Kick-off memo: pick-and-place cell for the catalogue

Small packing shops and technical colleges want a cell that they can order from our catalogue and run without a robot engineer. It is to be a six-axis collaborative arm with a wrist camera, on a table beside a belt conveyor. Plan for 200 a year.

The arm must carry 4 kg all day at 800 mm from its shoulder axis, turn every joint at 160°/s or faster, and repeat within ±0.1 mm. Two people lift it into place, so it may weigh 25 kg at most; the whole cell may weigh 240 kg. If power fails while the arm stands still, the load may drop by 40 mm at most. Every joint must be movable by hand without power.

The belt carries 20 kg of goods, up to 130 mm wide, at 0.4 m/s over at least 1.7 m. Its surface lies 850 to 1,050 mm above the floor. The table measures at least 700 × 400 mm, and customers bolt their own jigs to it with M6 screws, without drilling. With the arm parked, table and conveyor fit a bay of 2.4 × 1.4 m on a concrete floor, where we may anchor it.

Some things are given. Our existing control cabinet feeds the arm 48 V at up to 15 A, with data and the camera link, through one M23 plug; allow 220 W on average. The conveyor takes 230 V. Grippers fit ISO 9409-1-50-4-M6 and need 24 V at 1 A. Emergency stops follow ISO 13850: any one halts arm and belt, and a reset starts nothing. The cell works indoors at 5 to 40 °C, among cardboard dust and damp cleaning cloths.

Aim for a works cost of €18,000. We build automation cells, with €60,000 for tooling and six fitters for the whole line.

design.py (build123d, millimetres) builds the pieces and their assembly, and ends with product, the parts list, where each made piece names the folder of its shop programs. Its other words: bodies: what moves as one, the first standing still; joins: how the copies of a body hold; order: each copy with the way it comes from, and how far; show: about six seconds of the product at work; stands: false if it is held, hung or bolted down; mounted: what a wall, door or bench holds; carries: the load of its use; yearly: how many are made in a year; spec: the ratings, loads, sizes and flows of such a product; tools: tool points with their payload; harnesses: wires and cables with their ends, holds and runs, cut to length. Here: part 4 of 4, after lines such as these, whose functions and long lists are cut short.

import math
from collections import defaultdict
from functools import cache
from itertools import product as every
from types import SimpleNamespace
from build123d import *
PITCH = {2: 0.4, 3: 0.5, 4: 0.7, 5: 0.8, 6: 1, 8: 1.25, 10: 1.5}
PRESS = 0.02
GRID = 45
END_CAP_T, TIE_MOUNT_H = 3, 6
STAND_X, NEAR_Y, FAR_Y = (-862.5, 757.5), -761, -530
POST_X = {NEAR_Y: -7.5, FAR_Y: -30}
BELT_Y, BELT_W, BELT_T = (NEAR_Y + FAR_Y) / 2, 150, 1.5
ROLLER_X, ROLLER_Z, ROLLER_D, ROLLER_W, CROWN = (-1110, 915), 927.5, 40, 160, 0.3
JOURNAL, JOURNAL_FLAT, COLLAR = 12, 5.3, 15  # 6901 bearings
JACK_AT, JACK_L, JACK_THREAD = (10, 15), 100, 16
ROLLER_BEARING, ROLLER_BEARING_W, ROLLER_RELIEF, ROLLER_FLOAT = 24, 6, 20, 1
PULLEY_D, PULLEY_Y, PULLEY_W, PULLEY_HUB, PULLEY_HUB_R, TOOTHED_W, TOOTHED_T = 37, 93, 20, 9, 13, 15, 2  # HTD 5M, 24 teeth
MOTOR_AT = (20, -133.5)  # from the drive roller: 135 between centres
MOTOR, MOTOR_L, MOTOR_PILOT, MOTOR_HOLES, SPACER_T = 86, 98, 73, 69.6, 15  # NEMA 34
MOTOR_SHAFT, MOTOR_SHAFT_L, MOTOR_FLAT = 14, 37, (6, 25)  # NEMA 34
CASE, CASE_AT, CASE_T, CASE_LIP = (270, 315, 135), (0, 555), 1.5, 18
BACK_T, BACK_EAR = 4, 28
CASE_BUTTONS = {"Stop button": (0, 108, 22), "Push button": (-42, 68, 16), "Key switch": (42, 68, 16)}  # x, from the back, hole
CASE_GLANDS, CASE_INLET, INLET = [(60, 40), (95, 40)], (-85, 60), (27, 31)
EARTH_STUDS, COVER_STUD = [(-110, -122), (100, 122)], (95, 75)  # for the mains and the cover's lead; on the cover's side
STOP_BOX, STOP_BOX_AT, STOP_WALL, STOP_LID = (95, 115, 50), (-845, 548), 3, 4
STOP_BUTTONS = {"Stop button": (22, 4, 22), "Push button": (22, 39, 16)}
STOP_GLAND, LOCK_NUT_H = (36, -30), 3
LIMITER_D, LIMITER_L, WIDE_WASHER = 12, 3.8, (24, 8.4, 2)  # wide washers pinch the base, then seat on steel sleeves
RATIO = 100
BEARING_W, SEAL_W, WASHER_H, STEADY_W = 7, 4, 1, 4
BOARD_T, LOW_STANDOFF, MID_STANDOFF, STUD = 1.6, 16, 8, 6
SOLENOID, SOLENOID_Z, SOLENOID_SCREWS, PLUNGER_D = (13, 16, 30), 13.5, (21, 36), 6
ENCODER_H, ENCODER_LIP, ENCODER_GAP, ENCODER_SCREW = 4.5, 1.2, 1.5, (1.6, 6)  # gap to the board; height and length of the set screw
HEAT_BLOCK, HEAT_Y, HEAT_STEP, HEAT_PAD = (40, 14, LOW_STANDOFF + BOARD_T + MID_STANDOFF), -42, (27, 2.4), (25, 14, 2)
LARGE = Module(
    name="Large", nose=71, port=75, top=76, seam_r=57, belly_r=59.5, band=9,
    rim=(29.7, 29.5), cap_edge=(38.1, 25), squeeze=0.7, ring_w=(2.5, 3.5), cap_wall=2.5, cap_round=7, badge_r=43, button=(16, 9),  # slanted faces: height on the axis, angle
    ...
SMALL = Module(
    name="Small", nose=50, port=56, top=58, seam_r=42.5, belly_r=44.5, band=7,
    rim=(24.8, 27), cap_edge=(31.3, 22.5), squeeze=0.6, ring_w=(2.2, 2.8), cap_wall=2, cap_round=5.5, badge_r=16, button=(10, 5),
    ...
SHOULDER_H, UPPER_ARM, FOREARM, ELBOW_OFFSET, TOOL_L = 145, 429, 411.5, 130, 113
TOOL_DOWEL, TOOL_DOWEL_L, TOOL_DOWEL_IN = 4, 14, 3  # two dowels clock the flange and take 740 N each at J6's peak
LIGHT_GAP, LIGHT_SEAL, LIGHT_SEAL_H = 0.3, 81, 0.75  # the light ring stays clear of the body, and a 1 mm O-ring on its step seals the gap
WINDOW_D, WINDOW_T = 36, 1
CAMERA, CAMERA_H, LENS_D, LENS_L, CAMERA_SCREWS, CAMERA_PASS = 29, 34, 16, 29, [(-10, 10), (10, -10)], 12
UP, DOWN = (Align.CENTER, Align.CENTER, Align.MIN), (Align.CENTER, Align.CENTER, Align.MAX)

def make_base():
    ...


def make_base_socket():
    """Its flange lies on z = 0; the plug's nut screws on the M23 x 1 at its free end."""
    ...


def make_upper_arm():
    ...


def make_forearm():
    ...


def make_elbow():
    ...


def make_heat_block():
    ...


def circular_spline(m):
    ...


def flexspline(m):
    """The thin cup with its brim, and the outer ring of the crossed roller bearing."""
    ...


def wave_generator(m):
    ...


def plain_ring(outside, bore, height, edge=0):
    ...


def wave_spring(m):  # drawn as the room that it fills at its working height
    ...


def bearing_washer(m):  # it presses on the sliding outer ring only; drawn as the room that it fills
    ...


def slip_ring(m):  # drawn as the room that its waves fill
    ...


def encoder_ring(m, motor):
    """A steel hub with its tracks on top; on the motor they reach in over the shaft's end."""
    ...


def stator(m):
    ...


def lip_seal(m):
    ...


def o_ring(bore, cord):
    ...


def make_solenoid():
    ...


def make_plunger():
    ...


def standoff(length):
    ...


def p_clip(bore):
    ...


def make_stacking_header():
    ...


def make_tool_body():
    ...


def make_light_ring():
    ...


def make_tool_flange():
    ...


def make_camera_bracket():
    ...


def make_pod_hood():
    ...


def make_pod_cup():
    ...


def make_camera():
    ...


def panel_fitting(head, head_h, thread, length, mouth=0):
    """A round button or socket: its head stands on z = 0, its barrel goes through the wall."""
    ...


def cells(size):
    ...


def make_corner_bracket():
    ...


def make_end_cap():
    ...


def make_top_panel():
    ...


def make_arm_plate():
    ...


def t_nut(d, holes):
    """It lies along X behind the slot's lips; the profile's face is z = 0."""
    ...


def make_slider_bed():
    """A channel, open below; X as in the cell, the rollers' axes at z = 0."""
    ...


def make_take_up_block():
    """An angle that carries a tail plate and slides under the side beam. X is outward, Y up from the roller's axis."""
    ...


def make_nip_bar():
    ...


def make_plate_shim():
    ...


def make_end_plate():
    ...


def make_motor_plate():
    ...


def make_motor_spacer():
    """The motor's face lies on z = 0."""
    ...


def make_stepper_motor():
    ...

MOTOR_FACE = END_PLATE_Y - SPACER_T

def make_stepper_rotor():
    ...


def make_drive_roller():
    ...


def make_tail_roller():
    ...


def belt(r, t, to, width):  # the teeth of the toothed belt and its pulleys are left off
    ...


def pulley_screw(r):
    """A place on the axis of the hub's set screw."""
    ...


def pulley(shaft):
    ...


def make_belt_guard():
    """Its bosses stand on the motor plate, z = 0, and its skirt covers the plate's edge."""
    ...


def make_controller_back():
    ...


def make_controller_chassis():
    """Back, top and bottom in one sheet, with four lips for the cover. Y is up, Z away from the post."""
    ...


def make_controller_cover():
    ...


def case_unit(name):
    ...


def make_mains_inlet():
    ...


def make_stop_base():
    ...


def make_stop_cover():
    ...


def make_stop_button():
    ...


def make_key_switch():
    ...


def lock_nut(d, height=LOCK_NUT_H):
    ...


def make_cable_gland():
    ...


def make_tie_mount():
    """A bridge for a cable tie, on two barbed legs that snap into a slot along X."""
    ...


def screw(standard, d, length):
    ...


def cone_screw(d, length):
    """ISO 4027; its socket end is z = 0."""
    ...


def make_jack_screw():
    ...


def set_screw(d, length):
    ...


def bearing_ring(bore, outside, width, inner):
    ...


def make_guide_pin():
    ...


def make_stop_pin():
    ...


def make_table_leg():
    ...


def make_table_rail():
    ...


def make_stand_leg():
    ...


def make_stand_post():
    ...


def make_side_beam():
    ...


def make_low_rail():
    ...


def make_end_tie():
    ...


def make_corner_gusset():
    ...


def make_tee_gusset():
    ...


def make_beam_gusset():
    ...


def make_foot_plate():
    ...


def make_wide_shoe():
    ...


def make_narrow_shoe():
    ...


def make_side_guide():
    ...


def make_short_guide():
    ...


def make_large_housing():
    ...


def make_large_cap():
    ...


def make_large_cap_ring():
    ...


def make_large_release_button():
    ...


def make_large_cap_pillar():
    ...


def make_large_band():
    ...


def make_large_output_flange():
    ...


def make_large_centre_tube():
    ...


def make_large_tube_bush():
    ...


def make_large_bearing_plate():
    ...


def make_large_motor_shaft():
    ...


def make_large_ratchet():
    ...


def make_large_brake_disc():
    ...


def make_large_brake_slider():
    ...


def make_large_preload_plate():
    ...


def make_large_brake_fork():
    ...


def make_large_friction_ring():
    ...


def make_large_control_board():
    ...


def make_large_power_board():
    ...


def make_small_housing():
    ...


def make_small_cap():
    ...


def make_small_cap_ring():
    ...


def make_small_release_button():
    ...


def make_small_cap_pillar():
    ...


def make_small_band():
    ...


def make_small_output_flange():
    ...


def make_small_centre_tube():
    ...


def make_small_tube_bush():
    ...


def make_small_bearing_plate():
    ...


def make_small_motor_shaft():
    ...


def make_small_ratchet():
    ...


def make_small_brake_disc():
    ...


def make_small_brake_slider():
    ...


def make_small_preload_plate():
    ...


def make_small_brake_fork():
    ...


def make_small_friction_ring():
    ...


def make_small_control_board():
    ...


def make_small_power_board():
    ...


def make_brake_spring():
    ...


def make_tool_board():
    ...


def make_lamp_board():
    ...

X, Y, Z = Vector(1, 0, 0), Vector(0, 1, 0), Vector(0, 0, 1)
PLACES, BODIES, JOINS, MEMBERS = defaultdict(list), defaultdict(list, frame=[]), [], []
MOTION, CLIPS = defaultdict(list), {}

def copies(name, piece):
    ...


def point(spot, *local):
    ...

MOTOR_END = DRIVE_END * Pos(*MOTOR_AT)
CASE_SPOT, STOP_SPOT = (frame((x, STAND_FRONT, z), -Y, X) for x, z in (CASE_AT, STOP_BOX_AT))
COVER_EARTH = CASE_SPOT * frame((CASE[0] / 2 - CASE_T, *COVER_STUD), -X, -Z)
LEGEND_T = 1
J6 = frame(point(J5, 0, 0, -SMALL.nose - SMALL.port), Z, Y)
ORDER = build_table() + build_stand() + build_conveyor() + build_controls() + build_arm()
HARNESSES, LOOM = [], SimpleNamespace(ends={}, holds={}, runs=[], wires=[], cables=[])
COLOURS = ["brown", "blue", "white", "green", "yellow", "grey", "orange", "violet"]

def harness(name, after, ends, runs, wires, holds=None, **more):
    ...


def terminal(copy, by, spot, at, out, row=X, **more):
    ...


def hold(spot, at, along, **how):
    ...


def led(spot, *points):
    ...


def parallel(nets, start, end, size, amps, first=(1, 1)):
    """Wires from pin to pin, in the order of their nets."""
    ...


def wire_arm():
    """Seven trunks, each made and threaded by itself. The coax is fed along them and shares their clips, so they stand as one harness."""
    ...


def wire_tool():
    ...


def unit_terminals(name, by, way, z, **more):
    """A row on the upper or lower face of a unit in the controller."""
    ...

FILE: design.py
def wire_conveyor():
    top, last = CASE[1] / 2, "Earth lock washer-1"
    ends = {
        "inlet": terminal("Mains inlet-1", "spade 4.8", CASE_SPOT, (CASE_INLET[0], 20 - top, CASE_INLET[1]), Y, pitch=8),
        "supply": unit_terminals("Power supply", "ferrule", -1, 80, pitch=8),
        "earth": terminal("Earth stud-1", "ring M4", CASE_SPOT, (*EARTH_STUDS[0], BACK_T + CASE_T + 1), X, Z),
    }
    wires = parallel("L N", "inlet", "supply", "0.75 mm2", 1) + [["PE", "inlet.3", end, "0.75 mm2 green-yellow"] for end in ("earth.1", "supply.3")]
    harness("Mains", last, ends, [["inlet", 55, "supply"], ["inlet", 115, *led(CASE_SPOT, (-65, -108, 40), (-70, -120, 12)), "earth"]], wires)
    ends = {"chassis": terminal("Earth stud-2", "ring M4", CASE_SPOT, (*EARTH_STUDS[1], BACK_T + CASE_T + 1), -Y, Z), "cover": terminal("Cover stud-1", "ring M4", COVER_EARTH, (0, 0, 1), -X, Z)}
    harness("Cover earth", last, ends, [["chassis", 190, *led(CASE_SPOT, (85, 85, 50), (105, 92, 118)), "cover"]], [["PE", "chassis.1", "cover.1", "0.75 mm2 green-yellow"]])

    ends = {"supply": unit_terminals("Power supply", "ferrule", 1, 25, pitch=8), "relay": unit_terminals("Safety relay", "pluggable 5.08 4", 1, 25), "drive": unit_terminals("Stepper drive", "pluggable 5.08 2", 1, 25)}
    wires = parallel("24V 0V", "supply", "relay", "1.5 mm2", 6) + parallel("24V_SAFE 0V", "relay", "drive", "1.5 mm2", 5, (3, 1))
    harness("Drive supply", last, ends, [["supply", 125, "relay"], ["relay", 125, "drive"]], wires)

    ends = {"relay": unit_terminals("Safety relay", "pluggable 3.81 8", 1, 80)}
    ends |= {name: terminal(f"{name}-1", "solder", CASE_SPOT, (x, top + LEGEND_T - (24 if d == 22 else 22), z), -Y, pitch=4) for name, (x, z, d) in CASE_BUTTONS.items()}
    wires = [wire for name, nets, pin in zip(CASE_BUTTONS, ("S11 S12 S21 S22", "RESET1 RESET2", "KEY1 KEY2"), (1, 5, 7)) for wire in parallel(nets, "relay", name, "AWG22", 0.05, (pin, 1))]
    harness("Panel", last, ends, [["relay", 110, name] for name in CASE_BUTTONS], wires)

    for name, unit, nets in (("Stop socket", "Safety relay", "S51 S52 S61 S62 K23 K24 K33 K34"), ("Command socket", "Stepper drive", "START STOP REVERSE DONE FAULT COMMON RS485A RS485B")):
        ends = {"unit": unit_terminals(unit, "pluggable 3.81 8", -1, 85), "socket": terminal(f"{name}-1", "lead", PLACES[name][0], (0, 0, -10), -Z, pitch=1.3)}
        harness(name, last, ends, [["socket", 80, "unit"]], parallel(nets, "socket", "unit", "AWG24", 0.05))

    # Two cables run behind the near post, rail and leg to the stop box and the motor
    ends = {"relay": unit_terminals("Safety relay", "pluggable 3.81 6", -1, 40, fitted_in_place=True), "drive": unit_terminals("Stepper drive", "pluggable 5.08 4", -1, 40, fitted_in_place=True)}
    ends["motor"] = terminal("Stepper motor-1", "lead", MOTOR_END, (MOTOR / 2, 0, MOTOR_FACE - MOTOR_L + 9), X, Y, pitch=1.5)
    ends["strip"] = hold(STOP_SPOT, (*STOP_GLAND, 14), Z, by="strip")
    ends |= {name: terminal(f"{name}-2", "solder", STOP_SPOT, (x, y, STOP_BOX[2] - (24 - LEGEND_T if d == 22 else 22)), -Z, pitch=4) for name, (x, y, d) in STOP_BUTTONS.items()}
    holds = {f"tie {k}": hold(spot, (0, 0, TIE_MOUNT_H + (6.5 if k < 7 else 3.4)), X, tie=f"Tie mount-{k}") for k, spot in enumerate(PLACES["Tie mount"], 1)}
    holds |= {f"gland {k}": hold(spot, (0, 0, 12), Z, by=f"Cable gland-{k}") for k, spot in enumerate(PLACES["Cable gland"], 1)}
    corner = [(POST_X[NEAR_Y] + GRID + 18, NEAR_Y + 18, 335)]
    runs = [["relay", 125, "gland 1", 215, *corner, "tie 1"], ["drive", 90, "gland 2", 230, *corner, "tie 1"], ["tie 1", 145, "tie 2", 328, "tie 3", 328, "tie 4", 145, "tie 5", 171, "tie 6"],
            ["tie 6", 261, "tie 7", 290, "motor"], ["tie 6", 130, "gland 3", 26, "strip"], *[["strip", 150, *led(STOP_SPOT, (10, -38, 30), (-25, y - 20, 18)), name] for name, (_, y, _) in STOP_BUTTONS.items()]]
    stop, reset = "S31 S32 S41 S42", "RESET1 RESET2"
    wires = parallel(stop, "strip", "Stop button", "AWG22", 0.05) + parallel(reset, "strip", "Push button", "AWG22", 0.05, (5, 1))
    cables = [{"kind": kind, "d": 6.4, "from": start, "to": end, "cores": [[net, str(k + 1), str(k + 1), COLOURS[k], amps] for k, net in enumerate(nets.split())]}
              for kind, start, end, nets, amps in (("6x0.34 cable", "relay", "strip", f"{stop} {reset}", 0.05), ("4x0.75 cable", "drive", "motor", "A1 A2 B1 B2", 4.2))]
    harness("Conveyor", "@stop base", ends, runs, wires, holds, cables=cables)


wire_arm()
wire_tool()
wire_conveyor()

# ================================================================ materials and bought units
EXTRUDED, WROUGHT, CAST = "aluminium 6063-T6", "aluminium 6061-T6", "aluminium A356"  # castings are treated to T6 before machining
STRONG, TEMPERED = "aluminium 7075-T6", "alloy steel 42CrMo4"
STEEL, SHEET, TURNING = "mild steel S235", "steel DC01", "free-cutting steel 11SMnPb30"
BLUE, BLACK, GREY, PALE, BRIGHT, GREEN = "#3c6a9e paint", "#262628 paint", "#6b6b70 paint", "#c6c4d4 paint", "#e2e1ea plastic", "green plastic"
LARGE_REDUCER, SMALL_REDUCER = (f"strain wave reducer, hollow hat type, size {size}, ratio {RATIO}, with crossed roller bearing and slotted input shaft" for size in (25, 17))
LARGE_MOTOR = "frameless brushless motor 85 x 36, 48 V 480 W, 1.5 N m at 11 A, 4 N m peak, 4100 rpm"
SMALL_MOTOR = "frameless brushless motor 60 x 17, 48 V 120 W, 0.35 N m at 2.5 A, 1 N m peak, 4000 rpm"
BRAKE_SOLENOID, STEPPER = "open frame push solenoid 0530, 6 mm plunger, manual override, class F coil, 12 V 2 W, holds 10 N, pulls in with 8 N from 0.8 mm on a 15 W pulse", "stepper motor NEMA 34, 86 x 98, 4.2 A, 6.5 N m"


def made(folder, material, finish):
    return {"folder": folder, "material": material, "finish": finish}


def bought(name, finish, grams, threads=(), **more):
    return {"bought": name, "finish": finish, "grams": grams, "threads": list(threads), **more}


def thread(d, start, end, male=False, pitch=None):
    return {"male": male, "d": d, "pitch": pitch or PITCH[d], "from": start, "to": end}


def spline_threads(m):
    return [thread(m.screw, (x, y, m.gear_z), (x, y, m.gear_z + 2.5 * m.screw)) for x, y in m.spline_holes]


def nonius_ring(m, bore, grams):
    name = f"magnetic encoder ring {m.encoder_d:g}, two tracks of 32 and 31 pole pairs, on a steel hub, bore {bore}"
    return bought(name, "blackened steel", grams, [thread(2, (0, -m.encoder_d / 2, ENCODER_SCREW[0]), (0, -bore / 2, ENCODER_SCREW[0]))])


def seam_screw(m, grams):
    d, length = m.wedge
    return bought(f"cone point set screw ISO 4027 M{d}x{length}, 45H", "blackened steel", grams, [thread(d, (0, 0, 0), (0, 0, 3 * d / 8 - length), True)])


def timing_pulley(bore):
    return bought(f"timing pulley HTD 24-5M-15, bore {bore}", "aluminium", 70, [thread(4, pulley_screw(PULLEY_HUB_R).position, pulley_screw(bore / 2).position)])


def spacer(length):
    return bought(f"hex standoff M3 x {length}, male and female", "brass", round(0.17 * length, 1), [thread(3, (0, 0, 0), (0, 0, -STUD), True), thread(3, (0, 0, length), (0, 0, length - STUD - 0.5))])


def slot_nut(d, holes):
    return bought(f"T-slot nut, slot 8, {len(holes)} x M{d}", "zinc steel", 15 if len(holes) == 1 else 55, [thread(d, (x, 0, -1), (x, 0, -10)) for x in holes], material=STEEL)


if __name__ == "__main__":
    assembly = Compound(children=[
        *copies("Table leg", make_table_leg()),  # Table leg
        *copies("Table rail", make_table_rail()),  # Table rail
        *copies("Stand leg", make_stand_leg()),  # Stand leg
        *copies("Stand post", make_stand_post()),  # Stand post
        *copies("Side beam", make_side_beam()),  # Side beam
        *copies("Low rail", make_low_rail()),  # Low rail
        *copies("End tie", make_end_tie()),  # End tie
        *copies("Corner gusset", make_corner_gusset()),  # Corner gusset
        *copies("Tee gusset", make_tee_gusset()),  # Tee gusset
        *copies("Beam gusset", make_beam_gusset()),  # Beam gusset
        *copies("Corner bracket", make_corner_bracket()),  # Corner bracket
        *copies("Top panel", make_top_panel()),  # Top panel
        *copies("Arm plate", make_arm_plate()),  # Arm plate
        *copies("Foot plate", make_foot_plate()),  # Foot plate
        *copies("Wide shoe", make_wide_shoe()),  # Wide shoe
        *copies("Narrow shoe", make_narrow_shoe()),  # Narrow shoe
        *copies("Side guide", make_side_guide()),  # Side guide
        *copies("Short guide", make_short_guide()),  # Short guide
        *copies("Slider bed", make_slider_bed()),  # Slider bed
        *copies("End plate", make_end_plate()),  # End plate
        *copies("Motor plate", make_motor_plate()),  # Motor plate
        *copies("Motor spacer", make_motor_spacer()),  # Motor spacer
        *copies("Plate shim", make_plate_shim()),  # Plate shim
        *copies("Take-up block", make_take_up_block()),  # Take-up block
        *copies("Nip bar", make_nip_bar()),  # Nip bar
        *copies("Drive roller", make_drive_roller()),  # Drive roller
        *copies("Tail roller", make_tail_roller()),  # Tail roller
        *copies("Belt guard", make_belt_guard()),  # Belt guard
        *copies("Controller back", make_controller_back()),  # Controller back
        *copies("Controller chassis", make_controller_chassis()),  # Controller chassis
        *copies("Controller cover", make_controller_cover()),  # Controller cover
        *copies("Stop base", make_stop_base()),  # Stop base
        *copies("Stop cover", make_stop_cover()),  # Stop cover
        *copies("Base", make_base()),  # Base
        *copies("Upper arm", make_upper_arm()),  # Upper arm
        *copies("Elbow", make_elbow()),  # Elbow
        *copies("Forearm", make_forearm()),  # Forearm
        *copies("Large housing", make_large_housing()),  # Large housing
        *copies("Large cap", make_large_cap()),  # Large cap
        *copies("Large cap ring", make_large_cap_ring()),  # Large cap ring
        *copies("Large release button", make_large_release_button()),  # Large release button
        *copies("Large cap pillar", make_large_cap_pillar()),  # Large cap pillar
        *copies("Large seam band", make_large_band()),  # Large seam band
        *copies("Large link band", make_large_band()),  # Large link band
        *copies("Large output flange", make_large_output_flange()),  # Large output flange
        *copies("Large centre tube", make_large_centre_tube()),  # Large centre tube
        *copies("Large tube bush", make_large_tube_bush()),  # Large tube bush
        *copies("Large bearing plate", make_large_bearing_plate()),  # Large bearing plate
        *copies("Large motor shaft", make_large_motor_shaft()),  # Large motor shaft
        *copies("Large ratchet", make_large_ratchet()),  # Large ratchet
        *copies("Large brake disc", make_large_brake_disc()),  # Large brake disc
        *copies("Large brake slider", make_large_brake_slider()),  # Large brake slider
        *copies("Large preload plate", make_large_preload_plate()),  # Large preload plate
        *copies("Large brake fork", make_large_brake_fork()),  # Large brake fork
        *copies("Large friction ring", make_large_friction_ring()),  # Large friction ring
        *copies("Large control board", make_large_control_board()),  # Large control board
        *copies("Large power board", make_large_power_board()),  # Large power board
        *copies("Small housing", make_small_housing()),  # Small housing
        *copies("Small cap", make_small_cap()),  # Small cap
        *copies("Small cap ring", make_small_cap_ring()),  # Small cap ring
        *copies("Small release button", make_small_release_button()),  # Small release button
        *copies("Small cap pillar", make_small_cap_pillar()),  # Small cap pillar
        *copies("Small seam band", make_small_band()),  # Small seam band
        *copies("Small link band", make_small_band()),  # Small link band
        *copies("Small output flange", make_small_output_flange()),  # Small output flange
        *copies("Small centre tube", make_small_centre_tube()),  # Small centre tube
        *copies("Small tube bush", make_small_tube_bush()),  # Small tube bush
        *copies("Small bearing plate", make_small_bearing_plate()),  # Small bearing plate
        *copies("Small motor shaft", make_small_motor_shaft()),  # Small motor shaft
        *copies("Small ratchet", make_small_ratchet()),  # Small ratchet
        *copies("Small brake disc", make_small_brake_disc()),  # Small brake disc
        *copies("Small brake slider", make_small_brake_slider()),  # Small brake slider
        *copies("Small preload plate", make_small_preload_plate()),  # Small preload plate
        *copies("Small brake fork", make_small_brake_fork()),  # Small brake fork
        *copies("Small friction ring", make_small_friction_ring()),  # Small friction ring
        *copies("Small control board", make_small_control_board()),  # Small control board
        *copies("Small power board", make_small_power_board()),  # Small power board
        *copies("Guide pin", make_guide_pin()),  # Guide pin
        *copies("Stop pin", make_stop_pin()),  # Stop pin
        *copies("Heat block", make_heat_block()),  # Heat block
        *copies("Brake spring", make_brake_spring()),  # Brake spring
        *copies("Tool body", make_tool_body()),  # Tool body
        *copies("Tool flange", make_tool_flange()),  # Tool flange
        *copies("Light ring", make_light_ring()),  # Light ring
        *copies("Camera bracket", make_camera_bracket()),  # Camera bracket
        *copies("Pod hood", make_pod_hood()),  # Pod hood
        *copies("Pod cup", make_pod_cup()),  # Pod cup
        *copies("Tool board", make_tool_board()),  # Tool board
        *copies("Lamp board", make_lamp_board()),  # Lamp board
        *copies("Large flexspline", flexspline(LARGE)),  # Large flexspline
        *copies("Large circular spline", circular_spline(LARGE)),  # Large circular spline
        *copies("Large wave generator", wave_generator(LARGE)),  # Large wave generator
        *copies("Large stator", stator(LARGE)),  # Large stator
        *copies("Large rotor", plain_ring(LARGE.stator_bore - 1, LARGE.rotor_bore, LARGE.stator_h - 4)),  # Large rotor
        *copies("Large bearing inner ring", bearing_ring(*LARGE.bearing, BEARING_W, True)),  # Large bearing inner ring
        *copies("Large bearing outer ring", bearing_ring(*LARGE.bearing, BEARING_W, False)),  # Large bearing outer ring
        *copies("Large bearing washer", bearing_washer(LARGE)),  # Large bearing washer
        *copies("Large steady inner ring", bearing_ring(*LARGE.steady, STEADY_W, True)),  # Large steady inner ring
        *copies("Large steady outer ring", bearing_ring(*LARGE.steady, STEADY_W, False)),  # Large steady outer ring
        *copies("Large lip seal", lip_seal(LARGE)),  # Large lip seal
        *copies("Large flange O-ring", o_ring(LARGE.o_rings[0], 1)),  # Large flange O-ring
        *copies("Large plate O-ring", o_ring(LARGE.o_rings[1], 1)),  # Large plate O-ring
        *copies("Large wiper ring", o_ring(LARGE.gear_d - 2.7, 1.5)),  # Large wiper ring
        *copies("Large motor encoder ring", encoder_ring(LARGE, True)),  # Large motor encoder ring
        *copies("Large output encoder ring", encoder_ring(LARGE, False)),  # Large output encoder ring
        *copies("Large wave spring", wave_spring(LARGE)),  # Large wave spring
        *copies("Large tolerance ring", slip_ring(LARGE)),  # Large tolerance ring
        *copies("Small flexspline", flexspline(SMALL)),  # Small flexspline
        *copies("Small circular spline", circular_spline(SMALL)),  # Small circular spline
        *copies("Small wave generator", wave_generator(SMALL)),  # Small wave generator
        *copies("Small stator", stator(SMALL)),  # Small stator
        *copies("Small rotor", plain_ring(SMALL.stator_bore - 1, SMALL.rotor_bore, SMALL.stator_h - 4)),  # Small rotor
        *copies("Small bearing inner ring", bearing_ring(*SMALL.bearing, BEARING_W, True)),  # Small bearing inner ring
        *copies("Small bearing outer ring", bearing_ring(*SMALL.bearing, BEARING_W, False)),  # Small bearing outer ring
        *copies("Small bearing washer", bearing_washer(SMALL)),  # Small bearing washer
        *copies("Small steady inner ring", bearing_ring(*SMALL.steady, STEADY_W, True)),  # Small steady inner ring
        *copies("Small steady outer ring", bearing_ring(*SMALL.steady, STEADY_W, False)),  # Small steady outer ring
        *copies("Small lip seal", lip_seal(SMALL)),  # Small lip seal
        *copies("Small flange O-ring", o_ring(SMALL.o_rings[0], 1)),  # Small flange O-ring
        *copies("Small plate O-ring", o_ring(SMALL.o_rings[1], 1)),  # Small plate O-ring
        *copies("Small wiper ring", o_ring(SMALL.gear_d - 2.7, 1.5)),  # Small wiper ring
        *copies("Small motor encoder ring", encoder_ring(SMALL, True)),  # Small motor encoder ring
        *copies("Small output encoder ring", encoder_ring(SMALL, False)),  # Small output encoder ring
        *copies("Small wave spring", wave_spring(SMALL)),  # Small wave spring
        *copies("Small tolerance ring", slip_ring(SMALL)),  # Small tolerance ring
        *copies("Solenoid", make_solenoid()),  # Solenoid
        *copies("Solenoid plunger", make_plunger()),  # Solenoid plunger
        *copies("Standoff M3x8", standoff(MID_STANDOFF)),  # Standoff M3x8
        *copies("Standoff M3x16", standoff(LOW_STANDOFF)),  # Standoff M3x16
        *copies("Cable clip 3.5", p_clip(3.5)),  # Cable clip 3.5
        *copies("Cable clip 4", p_clip(4)),  # Cable clip 4
        *copies("Cable clip 4.5", p_clip(4.5)),  # Cable clip 4.5
        *copies("Thermal pad", Box(*HEAT_PAD, align=UP)),  # Thermal pad
        *copies("Stacking header", make_stacking_header()),  # Stacking header
        *copies("Base socket", make_base_socket()),  # Base socket
        *copies("Tool O-ring", o_ring(LIGHT_SEAL, 1)),  # Tool O-ring
        *copies("Tool socket", panel_fitting(10, 4, 8, 8, 3)),  # Tool socket
        *copies("Hand button", panel_fitting(11, 4, 8, 8)),  # Hand button
        *copies("Teach button", panel_fitting(10, 1.5, 8, 6)),  # Teach button
        *copies("Camera", make_camera()),  # Camera
        *copies("Camera window", plain_ring(WINDOW_D, 0, WINDOW_T)),  # Camera window
        *copies("Conveyor belt", belt(ROLLER_D / 2, BELT_T, (ROLLER_X[1] - ROLLER_X[0], 0), BELT_W)),  # Conveyor belt
        *copies("Toothed belt", belt(PULLEY_D / 2, TOOTHED_T, MOTOR_AT, TOOTHED_W)),  # Toothed belt
        *copies("Pulley", pulley(JOURNAL)),  # Pulley
        *copies("Motor pulley", pulley(MOTOR_SHAFT)),  # Motor pulley
        *copies("Stepper motor", make_stepper_motor()),  # Stepper motor
        *copies("Stepper rotor", make_stepper_rotor()),  # Stepper rotor
        *copies("Roller bearing inner ring", bearing_ring(JOURNAL, ROLLER_BEARING, ROLLER_BEARING_W, True)),  # Roller bearing inner ring
        *copies("Roller bearing outer ring", bearing_ring(JOURNAL, ROLLER_BEARING, ROLLER_BEARING_W, False)),  # Roller bearing outer ring
        *copies("Roller washer", plain_ring(ROLLER_BEARING - 0.5, ROLLER_RELIEF, ROLLER_FLOAT)),  # Roller washer
        *copies("Jack screw", make_jack_screw()),  # Jack screw
        *copies("Power supply", case_unit("Power supply")),  # Power supply
        *copies("Safety relay", case_unit("Safety relay")),  # Safety relay
        *copies("Stepper drive", case_unit("Stepper drive")),  # Stepper drive
        *copies("Mains inlet", make_mains_inlet()),  # Mains inlet
        *copies("Stop socket", panel_fitting(16, 12, 12, 10, 9)),  # Stop socket
        *copies("Command socket", panel_fitting(16, 12, 12, 10, 9)),  # Command socket
        *copies("Stop button", make_stop_button()),  # Stop button
        *copies("Push button", panel_fitting(19, 7, 16, 22)),  # Push button
        *copies("Key switch", make_key_switch()),  # Key switch
        *copies("Stop collar", plain_ring(42, 22.3, LEGEND_T)),  # Stop collar
        *copies("Button collar", plain_ring(25, 16.3, LEGEND_T)),  # Button collar
        *copies("Lock nut M12", lock_nut(12)),  # Lock nut M12
        *copies("Lock nut M16", lock_nut(16)),  # Lock nut M16
        *copies("Lock nut M22", lock_nut(22)),  # Lock nut M22
        *copies("Cable gland", make_cable_gland()),  # Cable gland
        *copies("Tie mount", make_tie_mount()),  # Tie mount
        *copies("Earth stud", set_screw(4, 16)),  # Earth stud
        *copies("Earth lock washer", plain_ring(8, 4.3, 1)),  # Earth lock washer
        *copies("Cover stud", plain_ring(4, 0, 10)),  # Cover stud
        *copies("Earth nut", lock_nut(4, 3.2)),  # Earth nut
        *copies("Washer M10", plain_ring(20, 10.5, 2)),  # Washer M10
        *copies("Compression limiter", plain_ring(LIMITER_D + 4 * PRESS, 8.5, LIMITER_L)),  # Compression limiter
        *copies("Wide washer M8", plain_ring(*WIDE_WASHER)),  # Wide washer M8
        *copies("End cap", make_end_cap()),  # End cap
        *copies("T-nut M8", t_nut(8, [0])),  # T-nut M8
        *copies("Double T-nut M8", t_nut(8, cells(90))),  # Double T-nut M8
        *copies("T-nut M4", t_nut(4, [0])),  # T-nut M4
        *copies("Double T-nut M4", t_nut(4, cells(90))),  # Double T-nut M4
        *copies("Button screw M3x6", screw("ISO7380", 3, 6)),  # Button screw M3x6
        *copies("Button screw M3x8", screw("ISO7380", 3, 8)),  # Button screw M3x8
        *copies("Button screw M6x10", screw("ISO7380", 6, 10)),  # Button screw M6x10
        *copies("Button screw M6x20", screw("ISO7380", 6, 20)),  # Button screw M6x20
        *copies("Button screw M8x12", screw("ISO7380", 8, 12)),  # Button screw M8x12
        *copies("Button screw M8x16", screw("ISO7380", 8, 16)),  # Button screw M8x16
        *copies("Button screw M8x25", screw("ISO7380", 8, 25)),  # Button screw M8x25
        *copies("Cap screw M2x4", screw("ISO4762", 2, 4)),  # Cap screw M2x4
        *copies("Cap screw M3x12", screw("ISO4762", 3, 12)),  # Cap screw M3x12
        *copies("Cap screw M3x25", screw("ISO4762", 3, 25)),  # Cap screw M3x25
        *copies("Cap screw M3x30", screw("ISO4762", 3, 30)),  # Cap screw M3x30
        *copies("Cap screw M3x35", screw("ISO4762", 3, 35)),  # Cap screw M3x35
        *copies("Cap screw M4x16", screw("ISO4762", 4, 16)),  # Cap screw M4x16
        *copies("Cap screw M4x40", screw("ISO4762", 4, 40)),  # Cap screw M4x40
        *copies("Cap screw M6x20", screw("ISO4762", 6, 20)),  # Cap screw M6x20
        *copies("Cap screw M10x25", screw("ISO4762", 10, 25)),  # Cap screw M10x25
        *copies("Cone screw M4x6", cone_screw(*SMALL.wedge)),  # Cone screw M4x6
        *copies("Cone screw M5x8", cone_screw(*LARGE.wedge)),  # Cone screw M5x8
        *copies("Tapping screw 2.2x6.5", screw("TAPPING", 2.2, 6.5)),  # Tapping screw 2.2x6.5
        *copies("Tapping screw 2.9x16", screw("TAPPING", 2.9, 16)),  # Tapping screw 2.9x16
        *copies("Tapping screw 4.2x9.5", screw("TAPPING", 4.2, 9.5)),  # Tapping screw 4.2x9.5
        *copies("Set screw M4x6", set_screw(4, 6)),  # Set screw M4x6
        *copies("Set screw M2x6", set_screw(2, 6)),  # Set screw M2x6
        *copies("Dowel 2x4", plain_ring(2, 0, 4, 0.2)),  # Dowel 2x4
        *copies("Dowel 3x5", plain_ring(3, 0, 5, 0.3)),  # Dowel 3x5
        *copies("Dowel 3x8", plain_ring(3, 0, 8, 0.3)),  # Dowel 3x8
        *copies("Dowel 4x10", plain_ring(4, 0, 10, 0.4)),  # Dowel 4x10
        *copies("Dowel 4x14", plain_ring(TOOL_DOWEL, 0, TOOL_DOWEL_L, 0.4)),  # Dowel 4x14
        *copies("Dowel 6x16", plain_ring(6, 0, 16, 0.6)),  # Dowel 6x16
    ])

product = {
    "name": "Collaborative arm on a conveyor workcell",
    "yearly": 200,
    "pieces": {
        "Table leg": made("table_leg", EXTRUDED, BLUE),
        "Table rail": made("table_rail", EXTRUDED, BLUE),
        "Stand leg": made("stand_leg", EXTRUDED, BLUE),
        "Stand post": made("stand_post", EXTRUDED, BLUE),
        "Side beam": made("side_beam", EXTRUDED, BLUE),
        "Low rail": made("low_rail", EXTRUDED, BLUE),
        "End tie": made("end_tie", EXTRUDED, BLUE),
        "Corner gusset": made("corner_gusset", WROUGHT, BLUE),
        "Tee gusset": made("tee_gusset", WROUGHT, BLUE),
        "Beam gusset": made("beam_gusset", WROUGHT, BLUE),
        "Corner bracket": made("corner_bracket", EXTRUDED, BLUE),
        "Top panel": made("top_panel", WROUGHT, BLUE),
        "Arm plate": made("arm_plate", STEEL, BLUE),
        "Foot plate": made("foot_plate", STEEL, BLACK),
        "Wide shoe": made("wide_shoe", STEEL, BLACK),
        "Narrow shoe": made("narrow_shoe", STEEL, BLACK),
        "Side guide": made("side_guide", "HDPE", "#dcdcda plastic"),
        "Short guide": made("short_guide", "HDPE", "#dcdcda plastic"),
        "Slider bed": made("slider_bed", "galvanised steel DX51D", "zinc steel"),
        "End plate": made("end_plate", WROUGHT, "aluminium"),
        "Motor plate": made("motor_plate", WROUGHT, BLACK),
        "Motor spacer": made("motor_spacer", WROUGHT, BLACK),
        "Plate shim": made("plate_shim", "stainless steel 304", "stainless steel"),
        "Take-up block": made("take_up_block", EXTRUDED, BLUE),
        "Nip bar": made("nip_bar", EXTRUDED, "aluminium"),
        "Drive roller": made("drive_roller", TURNING, "zinc steel"),
        "Tail roller": made("tail_roller", TURNING, "zinc steel"),
        "Belt guard": made("belt_guard", "PA12", "#2b2b2d plastic"),
        "Controller back": made("controller_back", STEEL, BLUE),
        "Controller chassis": made("controller_chassis", SHEET, BLUE),
        "Controller cover": made("controller_cover", SHEET, BLUE),
        "Stop base": made("stop_base", "PA12", "#3c6a9e plastic"),
        "Stop cover": made("stop_cover", "PA12", "#2b2b2d plastic"),
        "Base": made("base", CAST, GREY),
        "Upper arm": made("upper_arm", CAST, GREY),
        "Elbow": made("elbow", CAST, GREY),
        "Forearm": made("forearm", WROUGHT, "#3a3a42 paint"),
        "Large housing": made("large_housing", CAST, GREY),
        "Large cap": made("large_cap", "PC-ABS", "#6b6b70 plastic"),
        "Large cap ring": made("large_cap_ring", "silicone", BRIGHT),
        "Large release button": made("large_release_button", "rubber NBR", BRIGHT),
        "Large cap pillar": made("large_cap_pillar", STRONG, "aluminium"),
        "Large seam band": made("large_band", "rubber EPDM", BRIGHT),
        "Large link band": made("large_band", "rubber EPDM", "#6b6b70 plastic"),
        "Large output flange": made("large_output_flange", WROUGHT, "aluminium"),
        "Large centre tube": made("large_centre_tube", WROUGHT, "aluminium"),
        "Large tube bush": made("large_tube_bush", "acetal (POM)", "white plastic"),
        "Large bearing plate": made("large_bearing_plate", WROUGHT, "aluminium"),
        "Large motor shaft": made("large_motor_shaft", TURNING, "steel"),
        "Large ratchet": made("large_ratchet", TEMPERED, "blackened steel"),
        "Large brake disc": made("large_brake_disc", STRONG, "aluminium"),
        "Large brake slider": made("large_brake_slider", STRONG, "aluminium"),
        "Large preload plate": made("large_preload_plate", "stainless steel 304", "stainless steel"),
        "Large brake fork": made("large_brake_fork", "stainless steel 304", "stainless steel"),
        "Large friction ring": made("large_friction_ring", "phenolic laminate", "brown plastic"),
        "Large control board": made("large_control_board", "FR4", GREEN),
        "Large power board": made("large_power_board", "FR4", GREEN),
        "Small housing": made("small_housing", CAST, GREY),
        "Small cap": made("small_cap", "PC-ABS", "#6b6b70 plastic"),
        "Small cap ring": made("small_cap_ring", "silicone", BRIGHT),
        "Small release button": made("small_release_button", "rubber NBR", BRIGHT),
        "Small cap pillar": made("small_cap_pillar", STRONG, "aluminium"),
        "Small seam band": made("small_band", "rubber EPDM", BRIGHT),
        "Small link band": made("small_band", "rubber EPDM", "#6b6b70 plastic"),
        "Small output flange": made("small_output_flange", WROUGHT, "aluminium"),
        "Small centre tube": made("small_centre_tube", WROUGHT, "aluminium"),
        "Small tube bush": made("small_tube_bush", "acetal (POM)", "white plastic"),
        "Small bearing plate": made("small_bearing_plate", WROUGHT, "aluminium"),
        "Small motor shaft": made("small_motor_shaft", TURNING, "steel"),
        "Small ratchet": made("small_ratchet", TEMPERED, "blackened steel"),
        "Small brake disc": made("small_brake_disc", STRONG, "aluminium"),
        "Small brake slider": made("small_brake_slider", STRONG, "aluminium"),
        "Small preload plate": made("small_preload_plate", "stainless steel 304", "stainless steel"),
        "Small brake fork": made("small_brake_fork", "stainless steel 304", "stainless steel"),
        "Small friction ring": made("small_friction_ring", "phenolic laminate", "brown plastic"),

        "Small control board": made("small_control_board", "FR4", GREEN),
        "Small power board": made("small_power_board", "FR4", GREEN),
        "Guide pin": made("guide_pin", TEMPERED, "blackened steel"),
        "Stop pin": made("stop_pin", TEMPERED, "blackened steel"),
        "Heat block": made("heat_block", WROUGHT, "aluminium"),
        "Brake spring": made("brake_spring", "stainless steel 304", "stainless steel"),
        "Tool body": made("tool_body", WROUGHT, PALE),
        "Tool flange": made("tool_flange", WROUGHT, "aluminium"),
        "Light ring": made("light_ring", "acrylic", "#d5d3e2 plastic"),
        "Camera bracket": made("camera_bracket", WROUGHT, "aluminium"),
        "Pod hood": made("pod_hood", "PA12", PALE),
        "Pod cup": made("pod_cup", "PA12", PALE),
        "Tool board": made("tool_board", "FR4", GREEN),
        "Lamp board": made("lamp_board", "FR4", GREEN),
        "Large flexspline": bought(LARGE_REDUCER, "steel", 560),
        "Large circular spline": bought(LARGE_REDUCER, "steel", 470, spline_threads(LARGE)),
        "Large wave generator": bought(LARGE_REDUCER, "steel", 280),
        "Large stator": bought(LARGE_MOTOR, "copper", 590),
        "Large rotor": bought(LARGE_MOTOR, "steel", 130),
        "Large bearing inner ring": bought("sealed ball bearing 6807-2RS, 35 x 47 x 7", "steel", 10),
        "Large bearing outer ring": bought("sealed ball bearing 6807-2RS, 35 x 47 x 7", "steel", 19),
        "Large bearing washer": bought("wave spring washer 46.5 x 41 x 0.3, 60 N at a height of 1", "steel", 0.9, material="spring steel"),
        "Large steady inner ring": bought("shielded ball bearing 6704-ZZ, 20 x 27 x 4", "steel", 2),
        "Large steady outer ring": bought("shielded ball bearing 6704-ZZ, 20 x 27 x 4", "steel", 4),
        "Large lip seal": bought("radial shaft seal 35 x 42 x 4", "black rubber", 2, material="rubber NBR"),
        "Large flange O-ring": {"bought": f"ORING {LARGE.o_rings[0]}x1"},
        "Large plate O-ring": {"bought": f"ORING {LARGE.o_rings[1]}x1"},
        "Large wiper ring": {"bought": f"ORING {LARGE.gear_d - 2.7:g}x1.5"},
        "Large motor encoder ring": nonius_ring(LARGE, LARGE.neck_d, 29),
        "Large output encoder ring": nonius_ring(LARGE, LARGE.tube[0], 36),
        "Large wave spring": bought("wave spring washer 61 x 48 x 0.6, 200 N at a height of 2", "steel", 5, material="spring steel"),
        "Large tolerance ring": bought("tolerance ring 28 x 29 x 5, stainless, slips at 5 N m", "stainless steel", 0.7, material="stainless spring steel 301"),
        "Small flexspline": bought(SMALL_REDUCER, "steel", 270),
        "Small circular spline": bought(SMALL_REDUCER, "steel", 210, spline_threads(SMALL)),
        "Small wave generator": bought(SMALL_REDUCER, "steel", 120),
        "Small stator": bought(SMALL_MOTOR, "copper", 170),
        "Small rotor": bought(SMALL_MOTOR, "steel", 40),
        "Small bearing inner ring": bought("sealed ball bearing 6805-2RS, 25 x 37 x 7", "steel", 7),
        "Small bearing outer ring": bought("sealed ball bearing 6805-2RS, 25 x 37 x 7", "steel", 15),
        "Small bearing washer": bought("wave spring washer 36.5 x 31 x 0.25, 40 N at a height of 1", "steel", 0.6, material="spring steel"),
        "Small steady inner ring": bought("shielded ball bearing 6703-ZZ, 17 x 23 x 4", "steel", 1.4),
        "Small steady outer ring": bought("shielded ball bearing 6703-ZZ, 17 x 23 x 4", "steel", 2.6),
        "Small lip seal": bought("radial shaft seal 25 x 32 x 4", "black rubber", 2, material="rubber NBR"),
        "Small flange O-ring": {"bought": f"ORING {SMALL.o_rings[0]}x1"},
        "Small plate O-ring": {"bought": f"ORING {SMALL.o_rings[1]}x1"},
        "Small wiper ring": {"bought": f"ORING {SMALL.gear_d - 2.7:g}x1.5"},
        "Small motor encoder ring": nonius_ring(SMALL, SMALL.neck_d, 17),
        "Small output encoder ring": nonius_ring(SMALL, SMALL.tube[0], 21),
        "Small wave spring": bought("wave spring washer 47 x 41 x 0.4, 45 N at a height of 2", "steel", 1.3, material="spring steel"),
        "Small tolerance ring": bought("tolerance ring 22 x 23 x 5, stainless, slips at 1.2 N m", "stainless steel", 0.4, material="stainless spring steel 301"),
        "Solenoid": bought(BRAKE_SOLENOID, "zinc steel", 26, [thread(2, (-SOLENOID[0] / 2, 0, z - SOLENOID_Z), (3.1 - SOLENOID[0] / 2, 0, z - SOLENOID_Z)) for z in SOLENOID_SCREWS]),
        "Solenoid plunger": bought(BRAKE_SOLENOID, "steel", 5),
        "Standoff M3x8": spacer(MID_STANDOFF),
        "Standoff M3x16": spacer(LOW_STANDOFF),
        "Cable clip 3.5": bought("nylon P-clip 3.5 mm for M3", "white plastic", 0.3, material="PA6"),
        "Cable clip 4": bought("nylon P-clip 4 mm for M3", "white plastic", 0.3, material="PA6"),
        "Cable clip 4.5": bought("nylon P-clip 4.5 mm for M3", "white plastic", 0.3, material="PA6"),
        "Thermal pad": bought("soft self-adhesive thermal gap pad 25 x 14 x 2, 5 W/mK", "grey plastic", 2.1, material="silicone"),
        "Stacking header": bought("board-to-board connector pair, 2 x 10, 1.27 pitch, 8 high", "black plastic", 1),
        "Base socket": bought("M23 hybrid flange socket, 2 poles 48 V 20 A, a screened pair and a coax, with leads", GREY, 60),
        "Tool O-ring": {"bought": f"ORING {LIGHT_SEAL}x1"},
        "Tool socket": bought("M8 panel socket, 8 poles, with leads", "nickel", 5, [thread(8, (0, 0, 0), (0, 0, -8), True, 1)]),
        "Hand button": bought("sealed push button M8, 24 V, with leads", "stainless steel", 4, [thread(8, (0, 0, 0), (0, 0, -8), True, 1)]),
        "Teach button": bought("sealed push button 8 mm, 24 V, with leads", "#a9a7b8 plastic", 1, material="PC"),
        "Camera": bought("GMSL2 colour camera, 5 megapixels, autofocus, 12 V 1.5 W over its coax", "black plastic", 70, [thread(3, (x, y, 0), (x, y, -6)) for x, y in CAMERA_SCREWS]),
        "Camera window": bought("glass disc 36 x 1", "clear", 2.5, material="glass"),
        "Conveyor belt": bought("PU coated conveyor belt 150 x 1.5, hot spliced", "#f4f3f8 plastic", 950, material="fabric"),
        "Toothed belt": bought("timing belt HTD 390-5M-15", "black rubber", 22, material="rubber CR"),
        "Pulley": timing_pulley(JOURNAL),
        "Motor pulley": timing_pulley(MOTOR_SHAFT),
        "Stepper motor": bought(STEPPER, BLACK, 2300),
        "Stepper rotor": bought(STEPPER, "steel", 800),
        "Roller bearing inner ring": bought("sealed ball bearing 6901-2RS, 12 x 24 x 6", "steel", 3),
        "Roller bearing outer ring": bought("sealed ball bearing 6901-2RS, 12 x 24 x 6", "steel", 8),
        "Roller washer": bought("wave spring washer 23.5 x 20 x 0.25, 30 N at a height of 1, 2 high when free", "steel", 0.25, material="spring steel"),
        "Jack screw": {"bought": f"ISO4017 M6x{JACK_L}"},
        "Power supply": bought("enclosed power supply 230 V to 24 V 150 W", "aluminium", 650),
        "Safety relay": bought("safety relay 24 V, three two-channel inputs, three 6 A contacts, manual reset", "yellow plastic", 250),
        "Stepper drive": bought("stepper drive with indexer 24 V 5 A, start and stop inputs, RS-485", "black plastic", 450),
        "Mains inlet": bought("IEC C14 inlet 250 V with a slow 3.15 A fuse, snap-in", "black plastic", 20),
        "Stop socket": bought("M12 panel socket, 8 poles, A-coded, with leads", "nickel", 18, [thread(12, (0, 0, 0), (0, 0, -10), True, 1.5)]),
        "Command socket": bought("M12 panel plug, 8 poles, A-coded, with leads", "nickel", 18, [thread(12, (0, 0, 0), (0, 0, -10), True, 1.5)]),
        "Stop button": bought("emergency stop switch 22 mm, two break contacts", "#b3141c plastic", 35, [thread(22, (0, 0, 0), (0, 0, -24), True, 1)]),
        "Push button": bought("push button switch 16 mm, 24 V", "black plastic", 12, [thread(16, (0, 0, 0), (0, 0, -22), True, 1)]),
        "Key switch": bought("key switch 16 mm, 24 V", "black plastic", 25, [thread(16, (0, 0, 0), (0, 0, -22), True, 1)]),
        "Stop collar": bought("yellow legend ring 42 x 22", "#d8cc3c plastic", 1),
        "Button collar": bought("yellow legend ring 25 x 16", "#d8cc3c plastic", 0.4),
        "Lock nut M12": bought("panel lock nut M12x1.5", "black plastic", 1, [thread(12, (0, 0, 0), (0, 0, LOCK_NUT_H), False, 1.5)]),
        "Lock nut M16": bought("panel lock nut M16x1", "black plastic", 1, [thread(16, (0, 0, 0), (0, 0, LOCK_NUT_H), False, 1)]),
        "Lock nut M22": bought("panel lock nut M22x1", "black plastic", 1, [thread(22, (0, 0, 0), (0, 0, LOCK_NUT_H), False, 1)]),
        "Cable gland": {"bought": "GLAND M12"},
        "Tie mount": bought("snap-in cable tie mount for an 8 mm slot", "black plastic", 2, material="PA6"),
        "Earth stud": {"bought": "ISO4026 M4x16"},
        "Earth lock washer": bought("serrated lock washer DIN 6798 A 4.3", "zinc steel", 0.2),
        "Cover stud": {"bought": "STUD M4x10"},
        "Earth nut": {"bought": "ISO4032 M4"},
        "Washer M10": {"bought": "ISO7089 M10", "finish": "blackened steel"},
        "Compression limiter": bought("knurled compression limiter for M8, 12 x 3.8", "zinc steel", 1.7, material=STEEL),
        "Wide washer M8": bought("wide washer ISO 7093 M8, 24 x 8.4 x 2", "zinc steel", 6.2, material=STEEL),
        "End cap": bought("profile end cap 45 x 45", "#2b2b2d plastic", 7, material="PA6"),
        "T-nut M8": slot_nut(8, [0]),
        "Double T-nut M8": slot_nut(8, cells(90)),
        "T-nut M4": slot_nut(4, [0]),
        "Double T-nut M4": slot_nut(4, cells(90)),
        "Button screw M3x6": {"bought": "ISO7380 M3x6", "finish": "blackened steel"},
        "Button screw M3x8": {"bought": "ISO7380 M3x8", "finish": "blackened steel"},
        "Button screw M6x10": {"bought": "ISO7380 M6x10"},
        "Button screw M6x20": {"bought": "ISO7380 M6x20"},
        "Button screw M8x12": {"bought": "ISO7380 M8x12"},
        "Button screw M8x16": {"bought": "ISO7380 M8x16", "finish": "#7f9cc0 paint"},
        "Button screw M8x25": {"bought": "ISO7380 M8x25"},
        "Cap screw M2x4": {"bought": "ISO4762 M2x4"},
        "Cap screw M3x12": {"bought": "ISO4762 M3x12"},
        "Cap screw M3x25": {"bought": "ISO4762 M3x25"},
        "Cap screw M3x30": {"bought": "ISO4762 M3x30"},
        "Cap screw M3x35": {"bought": "ISO4762 M3x35"},
        "Cap screw M4x16": {"bought": "ISO4762 M4x16"},
        "Cap screw M4x40": {"bought": "ISO4762 M4x40"},
        "Cap screw M6x20": {"bought": "ISO4762 M6x20"},
        "Cap screw M10x25": {"bought": "ISO4762 M10x25", "finish": "blackened steel"},
        "Cone screw M4x6": seam_screw(SMALL, 0.3),
        "Cone screw M5x8": seam_screw(LARGE, 0.7),
        "Tapping screw 2.2x6.5": {"bought": "TAPPING 2.2x6.5"},
        "Tapping screw 2.9x16": {"bought": "TAPPING 2.9x16", "finish": "blackened steel"},
        "Tapping screw 4.2x9.5": {"bought": "TAPPING 4.2x9.5"},
        "Set screw M4x6": {"bought": "ISO4026 M4x6"},
        "Set screw M2x6": {"bought": "ISO4026 M2x6"},
        "Dowel 2x4": {"bought": "ISO2338 2x4"},
        "Dowel 3x5": {"bought": "ISO2338 3x5"},
        "Dowel 3x8": {"bought": "ISO2338 3x8"},
        "Dowel 4x10": {"bought": "ISO2338 4x10"},
        "Dowel 4x14": {"bought": "ISO2338 4x14"},
        "Dowel 6x16": {"bought": "ISO2338 6x16"},
    },
    "bodies": dict(BODIES),
    "joins": JOINS,
    **MOTION,
    "harnesses": HARNESSES,
    "tools": [{"on": "Tool flange-1", "at": point(J6, 0, 0, -TOOL_L), "payload_kg": 4}],
    "order": ORDER,
    "mounted": [f"Foot plate-{k + 1}" for k in range(len(PLACES["Foot plate"]))],  # held by the site's floor anchors
    "stands": False,
    "carries": [{"on": ["Slider bed-1"], "newtons": 200}],  # the goods lie on the belt, which slides on the bed
    "show": [
        {"move": {"belt": 720, "J2": 55, "J3": 10, "J4": -65}, "seconds": 1.5},
        {"move": {"J2": 87, "J3": 28, "J4": -115, "J6": 90}, "seconds": 1},
        {"move": {"J2": 45, "J3": 15, "J4": -60, "J5": -40}, "seconds": 1},
        {"move": {"J1": 130, "J2": 48, "J3": 48, "J4": -96, "J5": 0, "J6": -180}, "seconds": 1.5},
        {"move": {"belt": 1440, "J1": 0, "J2": 0, "J3": 0, "J4": 0, "J6": 0}, "seconds": 1.5},
    ],
    # The arm weighs 22.6 kg; table and conveyor are estimated at 185 kg. Volts and watts are the arm's; the conveyor takes 230 V
    "spec": {"grams": 207600, "volts": 48, "watts": 220, "mates": [["Tool flange-1", "PCD 50"]]},
}
